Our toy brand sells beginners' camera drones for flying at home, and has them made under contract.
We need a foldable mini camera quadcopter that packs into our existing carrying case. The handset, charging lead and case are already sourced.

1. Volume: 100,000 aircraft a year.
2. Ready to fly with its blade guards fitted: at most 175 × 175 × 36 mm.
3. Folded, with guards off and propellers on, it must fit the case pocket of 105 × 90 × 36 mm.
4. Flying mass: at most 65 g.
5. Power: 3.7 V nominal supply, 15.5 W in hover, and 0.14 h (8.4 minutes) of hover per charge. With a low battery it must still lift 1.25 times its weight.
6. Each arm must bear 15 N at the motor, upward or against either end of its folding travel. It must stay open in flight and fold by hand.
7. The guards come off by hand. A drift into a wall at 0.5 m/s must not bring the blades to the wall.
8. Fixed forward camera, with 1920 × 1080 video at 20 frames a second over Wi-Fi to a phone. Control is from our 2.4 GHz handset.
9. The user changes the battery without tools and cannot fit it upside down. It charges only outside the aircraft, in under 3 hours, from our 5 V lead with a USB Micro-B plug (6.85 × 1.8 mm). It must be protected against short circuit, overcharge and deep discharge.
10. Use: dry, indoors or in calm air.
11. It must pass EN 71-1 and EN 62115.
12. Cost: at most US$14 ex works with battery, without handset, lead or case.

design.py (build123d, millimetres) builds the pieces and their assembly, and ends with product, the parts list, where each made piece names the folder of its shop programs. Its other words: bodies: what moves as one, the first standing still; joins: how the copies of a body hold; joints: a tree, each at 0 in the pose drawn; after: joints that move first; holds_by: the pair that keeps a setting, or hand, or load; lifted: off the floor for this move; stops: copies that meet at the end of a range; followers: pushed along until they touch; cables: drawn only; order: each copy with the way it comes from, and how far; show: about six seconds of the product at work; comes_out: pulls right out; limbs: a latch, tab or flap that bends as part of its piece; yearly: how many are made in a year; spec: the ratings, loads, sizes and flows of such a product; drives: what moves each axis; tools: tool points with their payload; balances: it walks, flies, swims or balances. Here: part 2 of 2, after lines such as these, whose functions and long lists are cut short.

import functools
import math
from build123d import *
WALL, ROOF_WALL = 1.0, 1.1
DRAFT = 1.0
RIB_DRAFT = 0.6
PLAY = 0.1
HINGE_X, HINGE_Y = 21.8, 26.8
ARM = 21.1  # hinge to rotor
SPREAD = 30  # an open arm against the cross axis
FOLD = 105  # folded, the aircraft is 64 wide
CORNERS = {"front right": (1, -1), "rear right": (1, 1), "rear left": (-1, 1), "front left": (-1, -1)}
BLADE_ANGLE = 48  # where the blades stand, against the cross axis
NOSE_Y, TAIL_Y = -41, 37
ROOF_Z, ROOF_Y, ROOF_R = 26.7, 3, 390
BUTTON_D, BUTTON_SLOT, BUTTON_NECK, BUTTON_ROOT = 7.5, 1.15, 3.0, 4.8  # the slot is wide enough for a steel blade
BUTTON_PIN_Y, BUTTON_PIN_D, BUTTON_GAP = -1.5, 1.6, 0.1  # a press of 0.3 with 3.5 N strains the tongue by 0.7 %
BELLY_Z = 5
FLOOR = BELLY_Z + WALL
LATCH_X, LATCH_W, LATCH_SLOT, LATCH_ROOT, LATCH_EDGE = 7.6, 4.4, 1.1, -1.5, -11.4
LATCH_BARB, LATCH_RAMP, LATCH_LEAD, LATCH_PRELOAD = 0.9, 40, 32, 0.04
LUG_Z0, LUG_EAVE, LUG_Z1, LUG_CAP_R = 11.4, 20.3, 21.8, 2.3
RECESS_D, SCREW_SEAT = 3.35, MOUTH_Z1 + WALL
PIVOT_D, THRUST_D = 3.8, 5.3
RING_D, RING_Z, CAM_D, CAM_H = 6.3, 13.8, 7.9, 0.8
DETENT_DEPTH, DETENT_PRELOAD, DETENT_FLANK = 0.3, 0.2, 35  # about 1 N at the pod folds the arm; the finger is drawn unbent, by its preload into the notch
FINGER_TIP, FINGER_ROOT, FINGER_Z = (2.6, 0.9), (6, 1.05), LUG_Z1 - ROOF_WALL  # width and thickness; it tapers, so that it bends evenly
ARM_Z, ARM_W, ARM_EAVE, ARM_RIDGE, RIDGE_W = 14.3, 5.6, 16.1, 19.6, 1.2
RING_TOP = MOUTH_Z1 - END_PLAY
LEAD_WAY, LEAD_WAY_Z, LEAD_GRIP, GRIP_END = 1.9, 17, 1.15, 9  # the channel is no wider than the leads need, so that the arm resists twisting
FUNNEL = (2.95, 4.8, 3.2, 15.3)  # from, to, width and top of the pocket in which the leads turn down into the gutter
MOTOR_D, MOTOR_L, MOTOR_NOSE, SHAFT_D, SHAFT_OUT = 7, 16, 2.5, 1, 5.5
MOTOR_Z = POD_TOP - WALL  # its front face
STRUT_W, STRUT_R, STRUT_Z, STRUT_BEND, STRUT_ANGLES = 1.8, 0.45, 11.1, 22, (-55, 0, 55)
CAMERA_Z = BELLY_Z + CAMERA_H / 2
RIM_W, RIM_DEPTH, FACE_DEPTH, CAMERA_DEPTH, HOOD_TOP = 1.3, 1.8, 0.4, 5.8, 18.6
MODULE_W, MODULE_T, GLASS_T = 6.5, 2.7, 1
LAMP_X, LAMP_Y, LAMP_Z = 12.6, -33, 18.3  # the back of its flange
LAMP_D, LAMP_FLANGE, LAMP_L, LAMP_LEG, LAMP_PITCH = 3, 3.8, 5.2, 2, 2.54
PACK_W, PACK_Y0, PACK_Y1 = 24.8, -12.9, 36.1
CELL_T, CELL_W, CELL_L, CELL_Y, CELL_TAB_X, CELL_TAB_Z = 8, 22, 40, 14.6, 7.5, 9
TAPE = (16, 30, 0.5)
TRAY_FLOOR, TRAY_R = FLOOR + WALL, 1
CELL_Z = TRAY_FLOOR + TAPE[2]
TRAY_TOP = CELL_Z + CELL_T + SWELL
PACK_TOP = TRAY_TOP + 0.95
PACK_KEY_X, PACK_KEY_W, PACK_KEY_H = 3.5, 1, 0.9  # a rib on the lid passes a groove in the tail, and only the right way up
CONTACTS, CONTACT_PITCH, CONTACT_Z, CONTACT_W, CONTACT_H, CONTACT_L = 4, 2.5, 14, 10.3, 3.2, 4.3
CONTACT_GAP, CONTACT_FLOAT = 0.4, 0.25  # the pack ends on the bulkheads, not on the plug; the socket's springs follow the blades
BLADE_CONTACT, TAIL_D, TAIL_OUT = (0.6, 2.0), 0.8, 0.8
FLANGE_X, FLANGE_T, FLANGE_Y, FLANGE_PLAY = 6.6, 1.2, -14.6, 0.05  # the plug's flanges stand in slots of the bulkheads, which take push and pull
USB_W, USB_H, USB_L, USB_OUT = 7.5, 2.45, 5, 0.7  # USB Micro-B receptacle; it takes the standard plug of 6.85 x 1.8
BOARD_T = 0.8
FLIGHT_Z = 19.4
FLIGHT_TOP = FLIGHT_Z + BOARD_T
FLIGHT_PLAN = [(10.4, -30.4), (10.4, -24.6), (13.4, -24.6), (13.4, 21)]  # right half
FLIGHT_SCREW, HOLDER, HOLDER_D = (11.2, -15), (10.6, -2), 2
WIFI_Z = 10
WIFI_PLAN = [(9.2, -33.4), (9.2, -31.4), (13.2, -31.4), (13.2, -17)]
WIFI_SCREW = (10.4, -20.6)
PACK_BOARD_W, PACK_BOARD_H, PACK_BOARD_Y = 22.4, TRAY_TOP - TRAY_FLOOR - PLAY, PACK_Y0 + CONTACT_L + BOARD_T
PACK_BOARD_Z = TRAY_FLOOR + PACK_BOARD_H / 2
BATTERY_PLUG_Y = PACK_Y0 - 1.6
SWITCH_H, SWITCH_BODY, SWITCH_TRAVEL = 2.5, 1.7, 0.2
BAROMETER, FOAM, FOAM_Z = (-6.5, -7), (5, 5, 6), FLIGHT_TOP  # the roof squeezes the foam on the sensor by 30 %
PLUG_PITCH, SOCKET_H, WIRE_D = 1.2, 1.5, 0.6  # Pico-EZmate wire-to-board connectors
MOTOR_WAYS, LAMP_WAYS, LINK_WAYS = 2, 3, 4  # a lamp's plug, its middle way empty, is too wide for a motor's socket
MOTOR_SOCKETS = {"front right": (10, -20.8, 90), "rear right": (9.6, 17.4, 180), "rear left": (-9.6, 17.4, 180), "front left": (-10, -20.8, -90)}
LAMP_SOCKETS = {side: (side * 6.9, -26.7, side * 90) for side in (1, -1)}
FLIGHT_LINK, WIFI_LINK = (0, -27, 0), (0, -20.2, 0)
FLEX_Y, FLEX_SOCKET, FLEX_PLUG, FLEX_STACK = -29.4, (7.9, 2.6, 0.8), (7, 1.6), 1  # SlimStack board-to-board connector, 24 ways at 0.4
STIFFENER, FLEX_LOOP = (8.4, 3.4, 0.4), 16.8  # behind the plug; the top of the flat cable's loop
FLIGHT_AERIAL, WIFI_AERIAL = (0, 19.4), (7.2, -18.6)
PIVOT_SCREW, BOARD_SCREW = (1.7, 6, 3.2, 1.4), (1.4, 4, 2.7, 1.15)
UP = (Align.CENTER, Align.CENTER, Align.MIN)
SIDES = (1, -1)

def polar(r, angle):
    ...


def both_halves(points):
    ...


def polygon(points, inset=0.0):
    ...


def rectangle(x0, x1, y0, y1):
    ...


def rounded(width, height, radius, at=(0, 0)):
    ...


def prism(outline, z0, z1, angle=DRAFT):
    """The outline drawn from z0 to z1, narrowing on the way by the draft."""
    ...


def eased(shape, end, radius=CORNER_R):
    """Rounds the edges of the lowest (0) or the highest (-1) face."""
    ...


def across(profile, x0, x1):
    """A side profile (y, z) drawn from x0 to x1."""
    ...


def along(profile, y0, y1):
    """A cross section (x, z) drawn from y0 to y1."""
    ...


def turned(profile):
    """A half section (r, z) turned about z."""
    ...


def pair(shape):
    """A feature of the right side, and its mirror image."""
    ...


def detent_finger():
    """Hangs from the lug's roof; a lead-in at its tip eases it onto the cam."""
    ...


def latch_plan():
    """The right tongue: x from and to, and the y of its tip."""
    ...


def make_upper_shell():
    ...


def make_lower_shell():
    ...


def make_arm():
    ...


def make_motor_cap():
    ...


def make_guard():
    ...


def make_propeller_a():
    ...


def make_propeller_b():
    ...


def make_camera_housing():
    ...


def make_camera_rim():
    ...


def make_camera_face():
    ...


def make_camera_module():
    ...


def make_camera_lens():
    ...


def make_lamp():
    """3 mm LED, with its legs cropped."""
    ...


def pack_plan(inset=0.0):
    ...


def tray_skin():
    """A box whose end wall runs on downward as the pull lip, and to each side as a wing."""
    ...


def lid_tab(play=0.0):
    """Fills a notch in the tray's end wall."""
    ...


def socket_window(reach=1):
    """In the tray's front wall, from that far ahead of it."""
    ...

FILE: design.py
def make_battery_tray():
    inner, (x0, x1, _), face = PACK_W / 2 - WALL, latch_plan(), PACK_BOARD_Y - BOARD_T
    with BuildPart() as tray:
        add(tray_skin())
        add(eased(prism(pack_plan(WALL), TRAY_TOP, TRAY_FLOOR, RIB_DRAFT), 0), mode=Mode.SUBTRACT)
        for y in (face - PLAY - 1.1, PACK_BOARD_Y + PLAY):  # ribs on either side of the board
            add(pair(prism(rectangle(inner - 1.2, inner + 0.4, y, y + 1.1), FLOOR + 0.5, TRAY_TOP - 1, RIB_DRAFT)))
        add(socket_window(), mode=Mode.SUBTRACT)
        add(lid_tab(PLAY), mode=Mode.SUBTRACT)
        # in the floor: the mouth of the charging socket, and windows for the latch; the charge lamp shines through the left one
        add(prism(rounded(USB_W + 0.5, USB_H + 0.3, 0.3, (0, face - USB_H / 2)), FLOOR - 0.1, TRAY_FLOOR + 0.1, -DRAFT), mode=Mode.SUBTRACT)
        add(pair(prism(rectangle(x0, x1, LATCH_EDGE, face - PLAY), FLOOR - 0.1, TRAY_FLOOR + 0.1, 0)), mode=Mode.SUBTRACT)
    return tray.part


def make_battery_lid():
    """Nothing of it reaches down beside the cell. Its weld ridge is drawn as melted"""
    inner, front = PACK_W / 2 - WALL - PLAY, PACK_Y0 + WALL + PLAY
    key = [(PACK_Y0 + 0.1, PACK_TOP - 0.6), (PACK_Y0 + 0.15, PACK_TOP + PACK_KEY_H - 0.3), (PACK_Y0 + 0.6, PACK_TOP + PACK_KEY_H), (PACK_Y1 - 0.5, PACK_TOP + PACK_KEY_H), (PACK_Y1 - 0.45, PACK_TOP - 0.6)]
    with BuildPart() as lid:
        add(prism(pack_plan(), TRAY_TOP, PACK_TOP))
        chamfer(lid.faces().sort_by(Axis.Z)[-1].edges(), 0.35)
        add(across(polygon(key), PACK_KEY_X - PACK_KEY_W / 2, PACK_KEY_X + PACK_KEY_W / 2))
        # two hooks in the front corners and a tab at the back locate it for welding
        hook = polygon([(inner - 4, front), (inner - 0.4, front), (inner, front + 0.4), (inner, front + 1.8), (inner - WALL, front + 1.8), (inner - WALL, front + WALL), (inner - 4, front + WALL)])
        add([*pair(prism(hook, TRAY_TOP, TRAY_TOP - 0.8)), lid_tab()])
        guard_y = PACK_BOARD_Y + TAIL_OUT + PLAY  # this rib stands between the socket's tails and the cell
        add(prism(rectangle(-CONTACT_W / 2, CONTACT_W / 2, guard_y, guard_y + WALL), TRAY_TOP, CONTACT_Z - CONTACT_H / 2, RIB_DRAFT))
    return lid.part


def make_cell():
    """Pouch cell; its two tabs are bent up against the pack board."""
    tab, z = PACK_BOARD_Y - CELL_Y, CELL_TAB_Z - CELL_Z
    with BuildPart() as cell:
        Box(CELL_W, CELL_L, CELL_T, align=UP)
        fillet(cell.edges().filter_by(Axis.Y), 2.4)
        fillet(cell.faces().filter_by(Axis.Y).edges(), 0.8)
        bent = polygon([(tab, z), (1 - CELL_L / 2, z), (1 - CELL_L / 2, z + 0.2), (tab + 0.2, z + 0.2), (tab + 0.2, z + 2.5), (tab, z + 2.5)])
        add(pair(across(bent, CELL_TAB_X - 1.5, CELL_TAB_X + 1.5)))
    return cell.part


def pad(size):
    with BuildPart() as part:
        extrude(rounded(*size[:2], 1), amount=size[2])
    return part.part


def make_cell_tape():
    return pad(TAPE)


def make_barometer_foam():
    return pad(FOAM)


def make_battery_socket():
    """Stands on z = 0; its tails go through the board. In each slot a pair of springs bears on the blade."""
    with BuildPart() as socket:
        Box(CONTACT_W, CONTACT_H, CONTACT_L, align=UP)
        with Locations((0, 0, 0.6)), GridLocations(CONTACT_PITCH, 0, CONTACTS, 1):
            Box(*(side + 2 * CONTACT_FLOAT for side in BLADE_CONTACT), CONTACT_L, align=UP, mode=Mode.SUBTRACT)
        chamfer(socket.faces().sort_by(Axis.Z)[-1].edges().filter_by(Axis.Y).filter_by(lambda edge: edge.length < CONTACT_H), 0.3)
        with Locations((0, 0, CONTACT_L / 2)), GridLocations(CONTACT_PITCH, 0, CONTACTS, 1), GridLocations(BLADE_CONTACT[0] + 3 * CONTACT_FLOAT, 0, 2, 1):
            Cylinder(1.5 * CONTACT_FLOAT, BLADE_CONTACT[1] - 0.4, rotation=(90, 0, 0))
        with Locations((0, 0, -BOARD_T - TAIL_OUT)), GridLocations(CONTACT_PITCH, 0, CONTACTS, 1):
            Cylinder(TAIL_D / 2, BOARD_T + TAIL_OUT, align=UP)
    return socket.part


def make_battery_plug():
    """Hangs from z = 0; its blades point to +y and its tails go through the board."""
    drop, depth = FLIGHT_Z - CONTACT_Z, 2 * (PACK_Y0 - CONTACT_GAP - BATTERY_PLUG_Y)
    hanging = (Align.CENTER, Align.CENTER, Align.MAX)
    with BuildPart() as plug:
        Box(CONTACT_W, depth, drop + CONTACT_H / 2, align=hanging)
        with Locations((0, FLANGE_Y - BATTERY_PLUG_Y)):
            Box(2 * FLANGE_X, FLANGE_T, drop + CONTACT_H / 2, align=hanging)
        with GridLocations(CONTACT_PITCH, 0, CONTACTS, 1):
            Cylinder(TAIL_D / 2, BOARD_T + TAIL_OUT, align=UP)
        with Locations((0, depth / 2, -drop)), GridLocations(CONTACT_PITCH, 0, CONTACTS, 1):
            Box(BLADE_CONTACT[0], 3.6, BLADE_CONTACT[1], align=(Align.CENTER, Align.MIN, Align.CENTER))
        chamfer(plug.faces().group_by(Axis.Y)[-1].edges(), 0.15)
    return plug.part


def make_charge_socket():
    """USB Micro-B receptacle. It lies on z = 0, and its mouth is at y = 0 and faces -y."""
    way = polygon(both_halves([(2.7, 0.3), (3.45, 1.05), (3.45, 2.15)]))
    with BuildPart() as socket:
        add(along(rounded(USB_W, USB_H, 0.4, (0, USB_H / 2)), 0, USB_L))
        add(along(way - rectangle(-2.5, 2.5, 1.25, 1.85), 0, 3.5), mode=Mode.SUBTRACT)
    return socket.part


# ================================================================ boards and what stands on them
def contact_holes(x, y):
    return [(x + (k - (CONTACTS - 1) / 2) * CONTACT_PITCH, y, TAIL_D + 0.2) for k in range(CONTACTS)]


def hole_pair(at, d):
    return [(side * at[0], at[1], d) for side in SIDES]


FLIGHT_HOLES = [*hole_pair(FLIGHT_SCREW, BOARD_SCREW[0] + 0.2), *hole_pair(HOLDER, HOLDER_D + 0.4)]
WIFI_HOLES = hole_pair(WIFI_SCREW, BOARD_SCREW[0] + 0.2)
PACK_PLAN = [(PACK_BOARD_W / 2, -PACK_BOARD_H / 2), (PACK_BOARD_W / 2, PACK_BOARD_H / 2)]


def board_outline(plan):
    with BuildSketch() as outline:
        add(polygon(both_halves(plan)))
        fillet(outline.vertices(), 0.8)
    return outline.sketch


def board(plan, holes):
    with BuildPart() as part:
        extrude(board_outline(plan), amount=BOARD_T, dir=(0, 0, 1))
        for x, y, d in holes:
            with Locations((x, y, BOARD_T)):
                Hole(d / 2)
    return part.part


def make_flight_board():
    return board(FLIGHT_PLAN, [*FLIGHT_HOLES, *contact_holes(0, BATTERY_PLUG_Y), (*FLIGHT_AERIAL, 0.7)])


def make_camera_board():
    return board(WIFI_PLAN, [*WIFI_HOLES, (*WIFI_AERIAL, 0.7)])


def make_pack_board():
    return board(PACK_PLAN, contact_holes(0, CONTACT_Z - PACK_BOARD_Z))


def wire_socket(poles):
    """Pico-EZmate header: the plug drops in from above, and only one way round."""
    width = poles * PLUG_PITCH
    with BuildPart() as socket:
        with Locations((0, -0.25)):
            Box(width + 1.8, 4.5, SOCKET_H, align=UP)
        with Locations((0, -0.4, 0.3)):
            Box(width + 0.6, 3.4, SOCKET_H, align=UP, mode=Mode.SUBTRACT)
        with Locations((0, -2.3, 0.3)):
            Box(width, 0.6, SOCKET_H, align=UP, mode=Mode.SUBTRACT)
    return socket.part


def wire_plug(poles):
    width = poles * PLUG_PITCH
    with BuildPart() as plug:
        with Locations((0, -0.4, 0.3)):
            Box(width + 0.64, 3.4, SOCKET_H - 0.25, align=UP)
        with Locations((0, -2.3, 0.3)):
            Box(width - 0.1, 0.4, SOCKET_H - 0.25, align=UP)
    return plug.part


def make_camera_socket():
    with BuildPart() as socket:
        Box(*FLEX_SOCKET, align=UP)
        with Locations((0, 0, 0.2)):
            Box(*FLEX_PLUG, FLEX_STACK, align=UP, mode=Mode.SUBTRACT)
        chamfer(socket.faces().sort_by(Axis.Z)[-1].inner_wires()[0].edges(), 0.2)
    return socket.part


def make_camera_plug():
    """The end of the camera's flat cable: a stiffener with the plug under it."""
    with BuildPart() as plug:
        with Locations((0, 0, 0.2)):
            Box(FLEX_PLUG[0] + 0.04, FLEX_PLUG[1], FLEX_STACK - 0.2, align=UP)
        with Locations((0, 0, FLEX_STACK)):
            Box(*STIFFENER, align=UP)
    return plug.part


def make_power_switch():
    with BuildPart() as switch:
        Box(4.2, 3.2, SWITCH_BODY, align=UP)
        with Locations((0, 0, SWITCH_BODY)):
            Hole(1.05, 1)
    return switch.part


def make_switch_plunger():
    with BuildPart() as plunger:
        with Locations((0, 0, SWITCH_BODY - 1 + SWITCH_TRAVEL + PLAY)):
            Cylinder(1, SWITCH_H - SWITCH_BODY + 1 - SWITCH_TRAVEL - PLAY, align=UP)
    return plunger.part


# ================================================================ motors and screws
def make_motor_can():
    with BuildPart() as can:
        with Locations((0, 0, -MOTOR_L)):
            Cylinder(MOTOR_D / 2, MOTOR_L, align=UP)
        fillet(can.edges().group_by(Axis.Z)[-1], 0.4)
        Cylinder(MOTOR_NOSE / 2, 0.5, align=UP)
        with Locations((0, 0, -MOTOR_L)):
            Cylinder(MOTOR_D / 2 - 0.5, 0.8, mode=Mode.SUBTRACT)  # the brush cap lies inside the rim
        with Locations((0, 0, 0.5)):
            Hole(SHAFT_D / 2 + 0.03, MOTOR_L - 1.5)
    return can.part


def make_motor_shaft():
    with BuildPart() as shaft:
        with Locations((0, 0, 3 - MOTOR_L)):
            Cylinder(SHAFT_D / 2, SHAFT_OUT + MOTOR_L - 3, align=UP)
        chamfer(shaft.edges().group_by(Axis.Z)[-1], 0.1)
    return shaft.part


def tapping_screw(d, length, head, high):
    with BuildPart() as screw:
        add(turned(polygon([(0, -length), (0.15, -length), (d / 2, 0.8 * d - length), (d / 2, 0), (head / 2, 0), (head / 2, 0.55 * high), (0.34 * head, high), (0, high)])))
        with Locations((0, 0, high)), PolarLocations(0, 2, 0, 180):
            Box(0.55 * head, 0.35, 1.2 * high, mode=Mode.SUBTRACT)  # cross recess
    return screw.part


# ================================================================ places
def hinge_place(corner):
    sx, sy = CORNERS[corner]
    return Location((sx * HINGE_X, sy * HINGE_Y), sy * SPREAD if sx > 0 else 180 - sy * SPREAD)


def pod_place(corner):
    return hinge_place(corner) * Pos(ARM, 0)


def hand(corner):
    """1 where the rotor turns anticlockwise and the arm folds anticlockwise, seen from above."""
    return -math.prod(CORNERS[corner])


def blade_place(corner):
    return Location(pod_place(corner).position, hand(corner) * BLADE_ANGLE)


def socket_place(x, y, turn, z=FLIGHT_TOP):
    return Location((x, y, z), turn)


def point(place, *xyz):
    return [round(v, 2) for v in (place * Pos(*xyz)).position]


def heading(place, *xyz):
    return [round(v, 3) for v in ((place * Pos(*xyz)).position - place.position).normalized()]


CAMERA_PLACE = Location((0, NOSE_Y, CAMERA_Z), (-90, 0, 0))
PACK_BOARD_PLACE = Location((0, PACK_BOARD_Y, PACK_BOARD_Z), (90, 0, 0))
FLEX_PLACE = Location((0, FLEX_Y, WIFI_Z + BOARD_T))
SWITCH_PLACE = Location((0, BUTTON_PIN_Y, FLIGHT_TOP))
A_CORNERS, B_CORNERS = ([corner for corner in CORNERS if hand(corner) == way] for way in SIDES)
LEAD_SOCKETS, LAMP_LEAD_SOCKETS = ([socket_place(*at) for at in sockets.values()] for sockets in (MOTOR_SOCKETS, LAMP_SOCKETS))
LINK_SOCKETS = [socket_place(*FLIGHT_LINK), socket_place(*WIFI_LINK, WIFI_Z + BOARD_T)]
BOARD_SCREWS = [Pos(side * x, y, z + BOARD_T) for (x, y), z in ((WIFI_SCREW, WIFI_Z), (FLIGHT_SCREW, FLIGHT_Z)) for side in SIDES]

if __name__ == "__main__":
    arm, cap, guard, can, shaft = make_arm(), make_motor_cap(), make_guard(), make_motor_can(), make_motor_shaft()
    propeller_a, propeller_b, lamp = make_propeller_a(), make_propeller_b(), make_lamp()
    pivot_screw, board_screw = tapping_screw(*PIVOT_SCREW), tapping_screw(*BOARD_SCREW)
    lead_socket, lamp_socket, link_socket = wire_socket(MOTOR_WAYS), wire_socket(LAMP_WAYS), wire_socket(LINK_WAYS)
    lead_plug, lamp_plug, link_plug = wire_plug(MOTOR_WAYS), wire_plug(LAMP_WAYS), wire_plug(LINK_WAYS)
    assembly = Compound(children=[
        Location() * make_lower_shell(),  # Lower shell-1
        Location() * make_upper_shell(),  # Upper shell-1
        *[hinge_place(c) * arm for c in CORNERS],  # Arm
        *[pod_place(c) * cap for c in CORNERS],  # Motor cap
        *[pod_place(c) * guard for c in CORNERS],  # Guard
        *[pod_place(c) * Pos(0, 0, MOTOR_Z) * can for c in A_CORNERS],  # Motor A
        *[pod_place(c) * Pos(0, 0, MOTOR_Z) * can for c in B_CORNERS],  # Motor B
        *[pod_place(c) * Pos(0, 0, MOTOR_Z) * shaft for c in A_CORNERS],  # Motor A shaft
        *[pod_place(c) * Pos(0, 0, MOTOR_Z) * shaft for c in B_CORNERS],  # Motor B shaft
        *[blade_place(c) * propeller_a for c in A_CORNERS],  # Propeller A
        *[blade_place(c) * propeller_b for c in B_CORNERS],  # Propeller B
        *[hinge_place(c) * Pos(0, 0, SCREW_SEAT) * pivot_screw for c in CORNERS],  # Pivot screw
        CAMERA_PLACE * make_camera_housing(),  # Camera housing-1
        CAMERA_PLACE * make_camera_rim(),  # Camera rim-1
        CAMERA_PLACE * make_camera_face(),  # Camera face-1
        CAMERA_PLACE * make_camera_module(),  # Camera module-1
        CAMERA_PLACE * make_camera_lens(),  # Camera lens-1
        *[Location((side * LAMP_X, LAMP_Y, LAMP_Z), (90, 0, 0)) * lamp for side in SIDES],  # Lamp
        Location((0, 0, FLIGHT_Z)) * make_flight_board(),  # Flight board-1
        Location((0, 0, WIFI_Z)) * make_camera_board(),  # Camera board-1
        *[place * board_screw for place in BOARD_SCREWS],  # Board screw
        *[place * lead_socket for place in LEAD_SOCKETS],  # Lead socket
        *[place * lead_plug for place in LEAD_SOCKETS],  # Lead plug
        *[place * lamp_socket for place in LAMP_LEAD_SOCKETS],  # Lamp socket
        *[place * lamp_plug for place in LAMP_LEAD_SOCKETS],  # Lamp plug
        *[place * link_socket for place in LINK_SOCKETS],  # Link socket
        *[place * link_plug for place in LINK_SOCKETS],  # Link plug
        FLEX_PLACE * make_camera_socket(),  # Camera socket-1
        FLEX_PLACE * make_camera_plug(),  # Camera plug-1
        SWITCH_PLACE * make_power_switch(),  # Power switch-1
        SWITCH_PLACE * make_switch_plunger(),  # Switch plunger-1
        Location((*BAROMETER, FOAM_Z)) * make_barometer_foam(),  # Barometer foam-1
        Location((0, BATTERY_PLUG_Y, FLIGHT_Z)) * make_battery_plug(),  # Battery plug-1
        Location() * make_battery_tray(),  # Battery tray-1
        Location() * make_battery_lid(),  # Battery lid-1
        Location((0, CELL_Y, TRAY_FLOOR)) * make_cell_tape(),  # Cell tape-1
        Location((0, CELL_Y, CELL_Z)) * make_cell(),  # Cell-1
        PACK_BOARD_PLACE * make_pack_board(),  # Pack board-1
        PACK_BOARD_PLACE * Pos(0, CONTACT_Z - PACK_BOARD_Z, BOARD_T) * make_battery_socket(),  # Battery socket-1
        PACK_BOARD_PLACE * Pos(0, -PACK_BOARD_H / 2 - USB_OUT, BOARD_T) * make_charge_socket(),  # Charge socket-1
    ])


# ================================================================ leads
def leads(way, spread, socket, finishes, d=WIRE_D):
    """Leads side by side along a way of (body, point, direction) into a socket, coloured from its pin 1; spread gives the step between them at each point."""
    way, middle = [*way, plug_mouth(socket)], (len(finishes) - 1) / 2
    if Vector(spread[-1]).dot(Vector(heading(socket, 1, 0, 0))) < 0:
        finishes = finishes[::-1]
    return [{"d": d, "finish": f"{finish} plastic",
             "through": [[body, [round(v, 2) for v in Vector(at) + Vector(step) * (k - middle)], list(direction)] for (body, at, direction), step in zip(way, spread)]}
            for k, finish in enumerate(finishes)]


def plug_mouth(place):
    return "frame", point(place, 0, -2.5, 0.9), heading(place, 0, 1, 0)


def motor_leads(corner):
    """From the brush cap, up the cap's slit, along the arm, down into the gutter round the pivot, and in a bow through the pocket behind the lug up to the flight board.
    As the arm folds, 6 mm of lead slide along the gutter, which lip and ring close, and widen the bow."""
    place, s, (sx, sy), arm = hinge_place(corner), hand(corner), CORNERS[corner], f"{corner} arm"
    socket, rear, gap = socket_place(*MOTOR_SOCKETS[corner]), MOTOR_Z - MOTOR_L, WIRE_D + 0.05
    slit, high, low, orbit = ARM - MOTOR_D / 2 - 0.45, ARM_EAVE + 0.05, LUG_Z0 + WALL + 0.55, THRUST_D / 2 + 0.8
    side, nipped = (0, s * gap, 0), (0, s * (LEAD_GRIP - WIRE_D), 0)
    local = [(arm, (ARM, 0, rear + 0.4), (0, 0, -1), (0, s * 2, 0)), (arm, (ARM, 0, rear - 0.4), (0, 0, -1), (0, s * 1.8, 0)),
             (arm, ((ARM + slit) / 2, 0, rear - 2.4), (-1, 0, 0), (0, s * 1.1, 0)), (arm, (slit, 0, rear - 0.4), (0, 0, 1), side),
             (arm, (slit, 0, high - 2.2), (0, 0, 1), side), (arm, (slit - 2.2, 0, high), (-1, 0, 0), side), (arm, (12, 0, high), (-1, 0, 0), side),
             (arm, (GRIP_END, 0, ARM_Z + 0.9), (-1, 0, -0.15), nipped), (arm, (FUNNEL[1] + 0.4, 0, ARM_Z + 0.35), (-1, 0, -0.3), nipped),
             (arm, (*polar(orbit, s * 30), low + 0.2), (*polar(1, s * 120), -0.25), (*polar(gap, s * 30), 0)),
             ("frame", (*polar(orbit, s * 140), low), (-1, -s * 0.3, 0), (*polar(gap, s * 105), 0))]
    way = [(body, point(place, *at), heading(place, *to)) for body, at, to, _ in local]
    spread = [Vector(heading(place, *step)) * Vector(step).length for *_, step in local]
    if sy > 0:
        way += [("frame", (sx * 16, 24.2, low + 0.5), (-sx * 0.25, 1, 0.35)), ("frame", (sx * 15.7, 27, 16), (0, 0, 1)), ("frame", (sx * 13.8, 24.8, 19.2), (-sx * 0.7, -0.6, 0.4))]
        spread += [(sx * gap, 0, 0), (sx * gap, 0, 0), (sx * 0.5, -0.5, 0), (sx * PLUG_PITCH, 0, 0)]
    else:
        way += [("frame", (sx * 15.6, -24, low + 0.5), (-sx * 0.35, -1, 0.35)), ("frame", (sx * 15, -26.6, 16), (0, 0, 1)), ("frame", (sx * 15.3, -23, 19.6), (0, 1, 0.5))]
        spread += [(sx * gap, 0, 0), (sx * gap, 0, 0), (sx * gap, 0, 0), (0, PLUG_PITCH, 0)]
    return leads(way, spread, socket, ("white", "black") if s > 0 else ("red", "blue"))


def lamp_leads(side):
    way = [("frame", (side * LAMP_X, LAMP_Y + LAMP_LEG, LAMP_Z), (0, 1, 0)), ("frame", (side * 12.5, -28.5, 19.8), (-side * 0.3, 0.7, 0.7))]
    return leads(way, [(side * LAMP_PITCH, 0, 0), (side * 1.4, 1.3, -0.2), (0, (LAMP_WAYS - 1) * PLUG_PITCH, 0)], socket_place(*LAMP_SOCKETS[side]), ("red", "black"), 0.5)


def link_leads():
    _, start, _ = plug_mouth(LINK_SOCKETS[1])
    way = [("frame", start, (0, -1, 0)), ("frame", (0, -26.4, 14.6), (0, -1, 0.9)), ("frame", (0, -32.2, 19.2), (0, 0, 1)), ("frame", (0, -30.2, FLIGHT_TOP + 0.9), (0, 1, 0))]
    return leads(way, [(PLUG_PITCH, 0, 0)] * (len(way) + 1), LINK_SOCKETS[0], ("red", "black", "yellow", "white"))


def flat_cable():
    """From the top of the camera module, in a loop under the hood that lets its plug be lifted clear and pressed home from above."""
    back, mouth_y, z = NOSE_Y + RIM_DEPTH + WALL + MODULE_T - 0.3, FLEX_Y - STIFFENER[1] / 2, WIFI_Z + BOARD_T + FLEX_STACK + STIFFENER[2] / 2
    way = [((back, CAMERA_Z + MODULE_W / 2), (0, 1)), ((back, FLEX_LOOP - 1.4), (0, 1)), ((back + 1.4, FLEX_LOOP), (1, 0)), ((back + 2.8, FLEX_LOOP - 1.4), (0, -1)),
           ((back + 2.8, z + 1.6), (0, -1)), ((mouth_y, z), (1, 0))]
    return {"d": 0.2, "finish": "amber plastic", "through": [["frame", [0, round(y, 2), round(height, 2)], [0, *to]] for (y, height), to in way]}


# Supply rails
#   VBAT  3.7 V from the cell, through the pack board's 15 A fuse and protection (trips at about 19 A, and at no less than 10.7) and two 7 A blades to each pole: 4.2 A in hover, 8.7 A at full throttle with all loads.
#   5 V, 0.3 A, from the kit's USB lead into the Micro-B socket under the pack: the pack board's charger, to 4.2 V, with the cell's thermistor and a red lamp.
#   3.0 V, 60 mA, regulator on the flight board, latched on by the power button: controller, gyro, barometer, radio.
#   3.3 V 0.45 A, step-down converter on the camera board, behind a boost stage that holds 3.7 V down to a VBAT of 2.5 V; the 3.0 V rail enables both: video chip and its flash;
#   from it 2.8 V 40 mA (regulator) and 1.5 V 100 mA (step-down converter) for the camera. A temperature switch stops all three while the board is over 85 C.
# Loads
#   Motors, 2 A each at full throttle: flight board transistors Q1 to Q4 (19 A), sockets J2 to J5 (3 A), two leads of 28 AWG each.
#   The controller reads each motor's current on a 20 milliohm shunt and holds it to 3 A by pulse width, the four together to 10 A;
#   a rotor that stays at its limit for 0.3 s is blocked, has warmed by 1 K, and stops all four.
#   Lamps, 10 mA each: Q5 and the three-way sockets J6, J7. Camera board: four leads from J8. Camera: flat cable to J2 of the camera board, whose chip sends H.264 at 4 Mbit/s.
#   Stop: at the handset's key or a long press of the button, the controller sets all four gates low; without it, pull-downs keep them low.
CABLES = [
    *(lead for corner in CORNERS for lead in motor_leads(corner)), *(lead for side in SIDES for lead in lamp_leads(side)), *link_leads(),
    flat_cable(),
    # quarter-wave aerials of the radio and of the Wi-Fi
    {"d": 0.5, "finish": "grey plastic", "through": [["frame", [*FLIGHT_AERIAL, FLIGHT_TOP], [0, 0, 1]], ["frame", [0, 22.4, 23.2], [0, 1, 0]], ["frame", [-5, 27, 23.2], [-1, 0.3, 0]],
                                                     ["frame", [-7, 29.5, 22.4], [0, 1, -0.4]], ["frame", [-4, 32, 21], [1, 0, 0]], ["frame", [6, 32, 21], [1, 0, 0]]]},
    {"d": 0.5, "finish": "grey plastic", "through": [["frame", [*WIFI_AERIAL, WIFI_Z + BOARD_T], [0, 0, 1]], ["frame", [4.6, WIFI_AERIAL[1], 15.5], [-1, 0, 0]], ["frame", [-5, WIFI_AERIAL[1], 15.5], [-1, 0, 0]],
                                                     ["frame", [-7.4, -21, 15.5], [0, -1, 0]], ["frame", [-7.4, -32, 15.5], [0, -1, 0]]]},
]


# ================================================================ product
def copies(piece, numbers):
    return [f"{piece}-{n}" for n in numbers]


def unit(corner):
    """The copies at one corner."""
    n, kind = list(CORNERS).index(corner) + 1, "A" if hand(corner) > 0 else "B"
    k = (A_CORNERS if kind == "A" else B_CORNERS).index(corner) + 1
    return {"arm": f"Arm-{n}", "cap": f"Motor cap-{n}", "guard": f"Guard-{n}", "can": f"Motor {kind}-{k}", "shaft": f"Motor {kind} shaft-{k}", "propeller": f"Propeller {kind}-{k}"}


def put(names, way, travel):
    return {"put": [names] if isinstance(names, str) else names, "from": way, "travel": travel}


def moulded(folder, material, finish):
    return {"folder": folder, "material": material, "finish": finish}


def bought(name, material, finish, grams):
    return {"bought": name, "material": material, "finish": finish, "grams": grams}


UNITS = {corner: unit(corner) for corner in CORNERS}
ABOVE, BELOW, AHEAD, BEHIND = [0, 0, 1], [0, 0, -1], [0, -1, 0], [0, 1, 0]
LACQUER, GREY = "#6b6c6e paint", "#58595b plastic"
MOTOR = "coreless motor 7 x 16, shaft 1, 3.7 V, 50000 rpm free, 0.6 ohm, 2 A with its propeller, "
CAMERA = "camera module 1920 x 1080, 20 fps, 2.8 V, with lens, 24-way flat cable and board-to-board plug"
CONNECTOR = "PA6, with phosphor bronze contacts"
SWITCH = "tactile switch 4.2 x 3.2 x 2.5, surface mount, 1.6 N, 0.2 travel"
LATCH_LIFT, BUTTON_PUSH, FINGER_LIFT, GUARD_TRAVEL = 6.5, 2.8, 5, 54
GUARDS_OFF = {f"{corner} guard": GUARD_TRAVEL if hand(corner) < 0 else 32 for corner in CORNERS}
LATCHES = {"latch": 1, "left latch": -1}
BUTTON_R = BUTTON_D / 2 - BUTTON_SLOT + 0.02

def finger(corner):
    """The detent finger, which bends away from the pivot."""
    place = hinge_place(corner)
    box = (place * detent_finger()).bounding_box()
    return {"name": f"{corner} detent", "of": "Upper shell-1", "box": [[box.min.X, box.min.Y, RING_Z - 1], [box.max.X, box.max.Y, RING_TOP]],
            "at": point(place, DETENT_DEPTH + DETENT_PRELOAD - CAM_D / 2 - FINGER_ROOT[1] / 2, 0, FINGER_Z), "axis": heading(place, 0, 1, 0), "range": [0, FINGER_LIFT]}


def latch(name, side):
    """A tongue of the belly, which the battery's nose bends down."""
    x0, x1, tip = latch_plan()
    x0, x1 = sorted((side * (x0 - 0.3), side * (x1 + 0.3)))
    return {"name": name, "of": "Lower shell-1", "box": [[x0, tip - 0.3, BELLY_Z - 1], [x1, LATCH_ROOT - WALL, FLOOR + LATCH_BARB + 0.1]],
            "at": [side * LATCH_X, LATCH_ROOT, BELLY_Z + WALL / 2], "axis": [1, 0, 0], "range": [0, LATCH_LIFT]}


def each(joint, value):
    return {f"{corner} {joint}": value for corner in CORNERS}


def parked(fold):
    """Rotor angles, ten turns on, at which all blades lie side by side."""
    return {f"{corner} rotor": 3600 - BLADE_ANGLE - 45 * hand(corner) - fold for corner in CORNERS}


product = {
    "name": "Folding mini camera quadcopter",
    "yearly": 100000,
    "balances": True,
    "pieces": {
        "Upper shell": moulded("upper_shell", "ABS", LACQUER),
        "Lower shell": moulded("lower_shell", "ABS", LACQUER),
        "Arm": moulded("arm", "ABS", GREY),
        "Motor cap": moulded("motor_cap", "PP", GREY),
        "Guard": moulded("guard", "PP", GREY),
        "Propeller A": moulded("propeller_a", "PP", GREY),
        "Propeller B": moulded("propeller_b", "PP", GREY),
        "Camera housing": moulded("camera_housing", "ABS", "black plastic"),
        "Camera rim": moulded("camera_rim", "ABS", "chrome"),
        "Camera face": moulded("camera_face", "ABS", "#3c3d40 plastic"),
        "Battery tray": moulded("battery_tray", "ABS V0", GREY),
        "Battery lid": moulded("battery_lid", "ABS V0", GREY),
        "Cell tape": {"folder": "cell_tape", "material": "foam", "finish": "white foam"},
        "Barometer foam": {"folder": "barometer_foam", "material": "foam", "finish": "black foam"},
        "Flight board": {"folder": "flight_board", "material": "FR4", "finish": "green"},
        "Camera board": {"folder": "camera_board", "material": "FR4", "finish": "green"},
        "Pack board": {"folder": "pack_board", "material": "FR4", "finish": "green"},
        "Motor A": bought(MOTOR + "anticlockwise", "steel, nickel plated", "nickel", 2.85),
        "Motor A shaft": bought(MOTOR + "anticlockwise", "stainless steel", "steel", 0.15),
        "Motor B": bought(MOTOR + "clockwise", "steel, nickel plated", "nickel", 2.85),
        "Motor B shaft": bought(MOTOR + "clockwise", "stainless steel", "steel", 0.15),
        "Camera module": bought(CAMERA, "PC", "black plastic", 0.3),
        "Camera lens": bought(CAMERA, "glass", "#4a3f9a plastic", 0.03),
        "Camera plug": bought(CAMERA, CONNECTOR, "amber plastic", 0.04),
        "Camera socket": bought("SlimStack board-to-board connector, socket, 24 ways at 0.4", CONNECTOR, "black plastic", 0.03),
        "Lamp": bought("LED 3 mm, white, 3 V 20 mA", "epoxy", "clear", 0.1),
        "Cell": bought("lithium polymer pouch cell 802240, 3.7 V, 600 mAh, 25 C, with tabs", "foil pouch, lithium polymer", "silver foil", 15),
        "Battery plug": bought("blade battery connector, 4 blades at 2.5, right angle, with side flanges, 7 A each, 14 A a pole", CONNECTOR, "black plastic", 0.45),
        "Battery socket": bought("blade battery connector, socket, 4 ways at 2.5, 7 A each, 14 A a pole", CONNECTOR, "black plastic", 0.25),
        "Charge socket": bought("USB Micro-B connector, receptacle, surface mount, 1.8 A", "stainless steel, with phosphor bronze contacts", "steel", 0.2),
        "Lead socket": bought("Pico-EZmate connector, header, 2 ways, 3 A", CONNECTOR, "white plastic", 0.04),
        "Lead plug": bought("Pico-EZmate connector, plug, 2 ways, 3 A", CONNECTOR, "black plastic", 0.03),
        "Lamp socket": bought("Pico-EZmate connector, header, 3 ways, 2 A", CONNECTOR, "white plastic", 0.05),
        "Lamp plug": bought("Pico-EZmate connector, plug, 3 ways, 2 A", CONNECTOR, "black plastic", 0.04),
        "Link socket": bought("Pico-EZmate connector, header, 4 ways, 2 A", CONNECTOR, "white plastic", 0.06),
        "Link plug": bought("Pico-EZmate connector, plug, 4 ways, 2 A", CONNECTOR, "black plastic", 0.05),
        "Power switch": bought(SWITCH, "PA6", "steel", 0.06),
        "Switch plunger": bought(SWITCH, "acetal (POM)", "black plastic", 0.01),
        "Pivot screw": {"bought": "TAPPING 1.7x6", "finish": "blackened steel"},
        "Board screw": {"bought": "TAPPING 1.4x4", "finish": "zinc steel"},
    },
    "bodies": {
        "frame": ["Lower shell-1", "Upper shell-1"],
        **{f"{corner} arm": [u["arm"], u["cap"], u["can"]] for corner, u in UNITS.items()},
        **{f"{corner} rotor": [u["shaft"], u["propeller"]] for corner, u in UNITS.items()},
        **{f"{corner} guard": [u["guard"]] for corner, u in UNITS.items()},
        "battery": ["Battery tray-1", "Battery lid-1", "Cell-1", "Cell tape-1", "Pack board-1", "Battery socket-1", "Charge socket-1"],
        "plunger": ["Switch plunger-1"],
    },
    "joins": [
        *([u[a], u[b], "press"] for u in UNITS.values() for a, b in (("can", "arm"), ("cap", "can"), ("propeller", "shaft"))),
        *([u["cap"], u["arm"], "snap"] for u in UNITS.values()),
        ["Camera rim-1", "Camera housing-1", "glue"], ["Camera face-1", "Camera housing-1", "glue"], ["Camera module-1", "Camera housing-1", "glue"],
        ["Camera lens-1", "Camera module-1", "glue"], ["Camera housing-1", "Lower shell-1", "glue"],
        *([lamp, "Lower shell-1", "glue"] for lamp in copies("Lamp", (1, 2))),
        *([part, "Flight board-1", "solder"] for part in (*copies("Lead socket", range(1, 5)), *copies("Lamp socket", (1, 2)), "Link socket-1", "Power switch-1", "Battery plug-1")),
        ["Link socket-2", "Camera board-1", "solder"], ["Camera socket-1", "Camera board-1", "solder"], ["Barometer foam-1", "Upper shell-1", "glue"],
        *([f"{kind} plug-{n}", f"{kind} socket-{n}", "press"] for kind, count in (("Lead", 4), ("Lamp", 2), ("Link", 2), ("Camera", 1)) for n in range(1, count + 1)),
        ["Cell tape-1", "Battery tray-1", "glue"], ["Cell-1", "Cell tape-1", "glue"], ["Cell-1", "Pack board-1", "solder"],
        ["Battery socket-1", "Pack board-1", "solder"], ["Charge socket-1", "Pack board-1", "solder"], ["Battery lid-1", "Battery tray-1", "weld"],
    ],
    "joints": [
        *({"name": f"{corner} fold", "type": "hinge", "on": "frame", "moves": f"{corner} arm", "at": point(hinge_place(corner), 0, 0, ARM_EAVE), "axis": [0, 0, hand(corner)],
           "range": [0, FOLD], "after": GUARDS_OFF, "holds_by": [u["arm"], "Upper shell-1"]} for corner, u in UNITS.items()),
        *({"name": f"{corner} rotor", "type": "hinge", "on": f"{corner} arm", "moves": f"{corner} rotor", "at": point(pod_place(corner), 0, 0, MOTOR_Z), "axis": [0, 0, hand(corner)]} for corner in CORNERS),
        *({"name": f"{corner} guard", "type": "slide", "on": f"{corner} arm", "moves": f"{corner} guard", "at": point(pod_place(corner), 0, 0, STRUT_Z), "axis": BELOW,
           "range": [0, GUARD_TRAVEL], "comes_out": True, "lifted": True, "holds_by": [u["guard"], u["cap"]]} for corner, u in UNITS.items()),
        {"name": "battery", "type": "slide", "on": "frame", "moves": "battery", "at": [0, CELL_Y, CELL_Z], "axis": BEHIND, "range": [0, 52], "comes_out": True,
         "holds_by": ["Battery tray-1", "Lower shell-1"]},
        {"name": "switch", "type": "slide", "on": "frame", "moves": "plunger", "at": point(SWITCH_PLACE, 0, 0, SWITCH_H), "axis": BELOW, "range": [0, SWITCH_TRAVEL]},
    ],
    "limbs": [
        *(latch(name, side) for name, side in LATCHES.items()),
        {"name": "button", "of": "Upper shell-1", "box": [[-BUTTON_R, -BUTTON_R, FLIGHT_TOP + SWITCH_H], [BUTTON_R, BUTTON_ROOT - 0.05, ROOF_Z + 1]], "at": [0, BUTTON_ROOT, ROOF_Z - ROOF_WALL / 2], "axis": [1, 0, 0], "range": [0, BUTTON_PUSH]},
        *map(finger, CORNERS),
    ],
    "followers": [{"joint": "switch", "between": ["Switch plunger-1", "button"], "toward": -1}, *({"joint": name, "between": [name, "Battery tray-1"], "toward": -1} for name in LATCHES),
                  *({"joint": f"{corner} detent", "between": [f"{corner} detent", u["arm"]], "toward": -1} for corner, u in UNITS.items())],
    "stops": [{"joint": f"{corner} fold", "at": angle, "between": [u["arm"], "Lower shell-1"]} for corner, u in UNITS.items() for angle in (0, FOLD)]
    + [{"joint": f"{corner} guard", "at": 0, "between": [u["guard"], u["cap"]]} for corner, u in UNITS.items()]
    + [{"joint": "battery", "at": 0, "between": ["Battery tray-1", "Lower shell-1"]}],
    # with its propeller a motor runs at 20000 rpm in hover and 24500 at full throttle, where the four lift 1.5 times the weight (1.4 with the cell down to 3.5 V);
    # this allows for 0.075 ohm in cell, protection and blades, and 0.03 in each stage. The peak is the torque at the limit of 3 A
    "drives": [{"joint": f"{corner} rotor", "by": [u["can"], u["shaft"]], "rated": 0.001, "peak": 0.0021, "speed": 147000, "brake": False} for corner, u in UNITS.items()],
    "tools": [{"on": "Camera housing-1", "at": [0, NOSE_Y, CAMERA_Z], "payload_kg": 0}],
    "cables": CABLES,
    "order": [
        {"put": ["Lower shell-1"]},
        {"group": "camera board", "steps": [{"put": ["Camera board-1"]}, put(["Link socket-2", "Camera socket-1"], ABOVE, 5)]},
        put("@camera board", ABOVE, 20), put(copies("Board screw", (1, 2)), ABOVE, 20),
        {"group": "camera", "steps": [{"put": ["Camera housing-1"]}, put(["Camera module-1", "Camera lens-1"], BEHIND, 10), put("Camera face-1", AHEAD, 6), put("Camera rim-1", AHEAD, 6)]},
        # the camera's plug hangs on its flat cable, and is pressed home once the camera stands in its slots
        put("@camera", ABOVE, 20), put("Camera plug-1", ABOVE, 4), put("Link plug-2", ABOVE, 15), put(copies("Lamp", (1, 2)), ABOVE, 8),
        {"group": "flight board", "steps": [{"put": ["Flight board-1"]}, put([*copies("Lead socket", range(1, 5)), *copies("Lamp socket", (1, 2)), "Link socket-1"], ABOVE, 5),
                                            put(["Power switch-1", "Switch plunger-1"], ABOVE, 5), put("Battery plug-1", BELOW, 8)]},
        put("@flight board", ABOVE, 15), put(copies("Board screw", (3, 4)), ABOVE, 10),
        *(step for corner, u in UNITS.items() for step in (
            {"group": f"{corner} arm", "steps": [{"put": [u["arm"]]}, put([u["can"], u["shaft"]], BELOW, 20), put(u["cap"], BELOW, 12)]}, put(f"@{corner} arm", ABOVE, 25))),
        # the plugs come crimped on their leads, and so arrive with the motors, the lamps and the link
        put([*copies("Lead plug", range(1, 5)), *copies("Lamp plug", (1, 2)), "Link plug-1"], ABOVE, 8),
        {"group": "roof", "steps": [{"put": ["Upper shell-1"]}, put("Barometer foam-1", BELOW, 15)]},
        put("@roof", ABOVE, 20), put(copies("Pivot screw", range(1, 5)), ABOVE, 15),
        {"group": "pack board", "steps": [{"put": ["Pack board-1"]}, put(["Battery socket-1", "Charge socket-1"], AHEAD, 6), put("Cell-1", BEHIND, 6)]},
        {"group": "battery", "steps": [{"put": ["Battery tray-1"]}, put("Cell tape-1", ABOVE, 12), put("@pack board", ABOVE, 12), put("Battery lid-1", ABOVE, 6)]},
        put("@battery", BEHIND, 55),
        put([u["propeller"] for u in UNITS.values()], ABOVE, 8), put([u["guard"] for u in UNITS.values()], BELOW, 32),
    ],
    "show": [
        {"move": {"button": BUTTON_PUSH}, "seconds": 0.2}, {"move": {"button": 0}, "light": True, "seconds": 0.2},
        {"move": parked(0), "seconds": 3, "steady": True},
        {"move": GUARDS_OFF, "seconds": 0.5},
        {"move": {**each("fold", FOLD), **parked(FOLD)}, "seconds": 1.2},
        {"move": {**each("fold", 0), **parked(0)}, "seconds": 1.2},
        {"move": each("guard", 0), "seconds": 0.5},
    ],
    "spec": {"grams": 56, "size": [157, 152, 32.5], "volts": 3.7, "watts": 15.5, "run_hours": 0.14,
             "loads": [{"on": "Arm-1", "newtons": 15, "way": ABOVE, "at": point(pod_place("front right"), 0, 0, ARM_Z)}, {"joint": "front right fold", "newtons": 15}]},
}
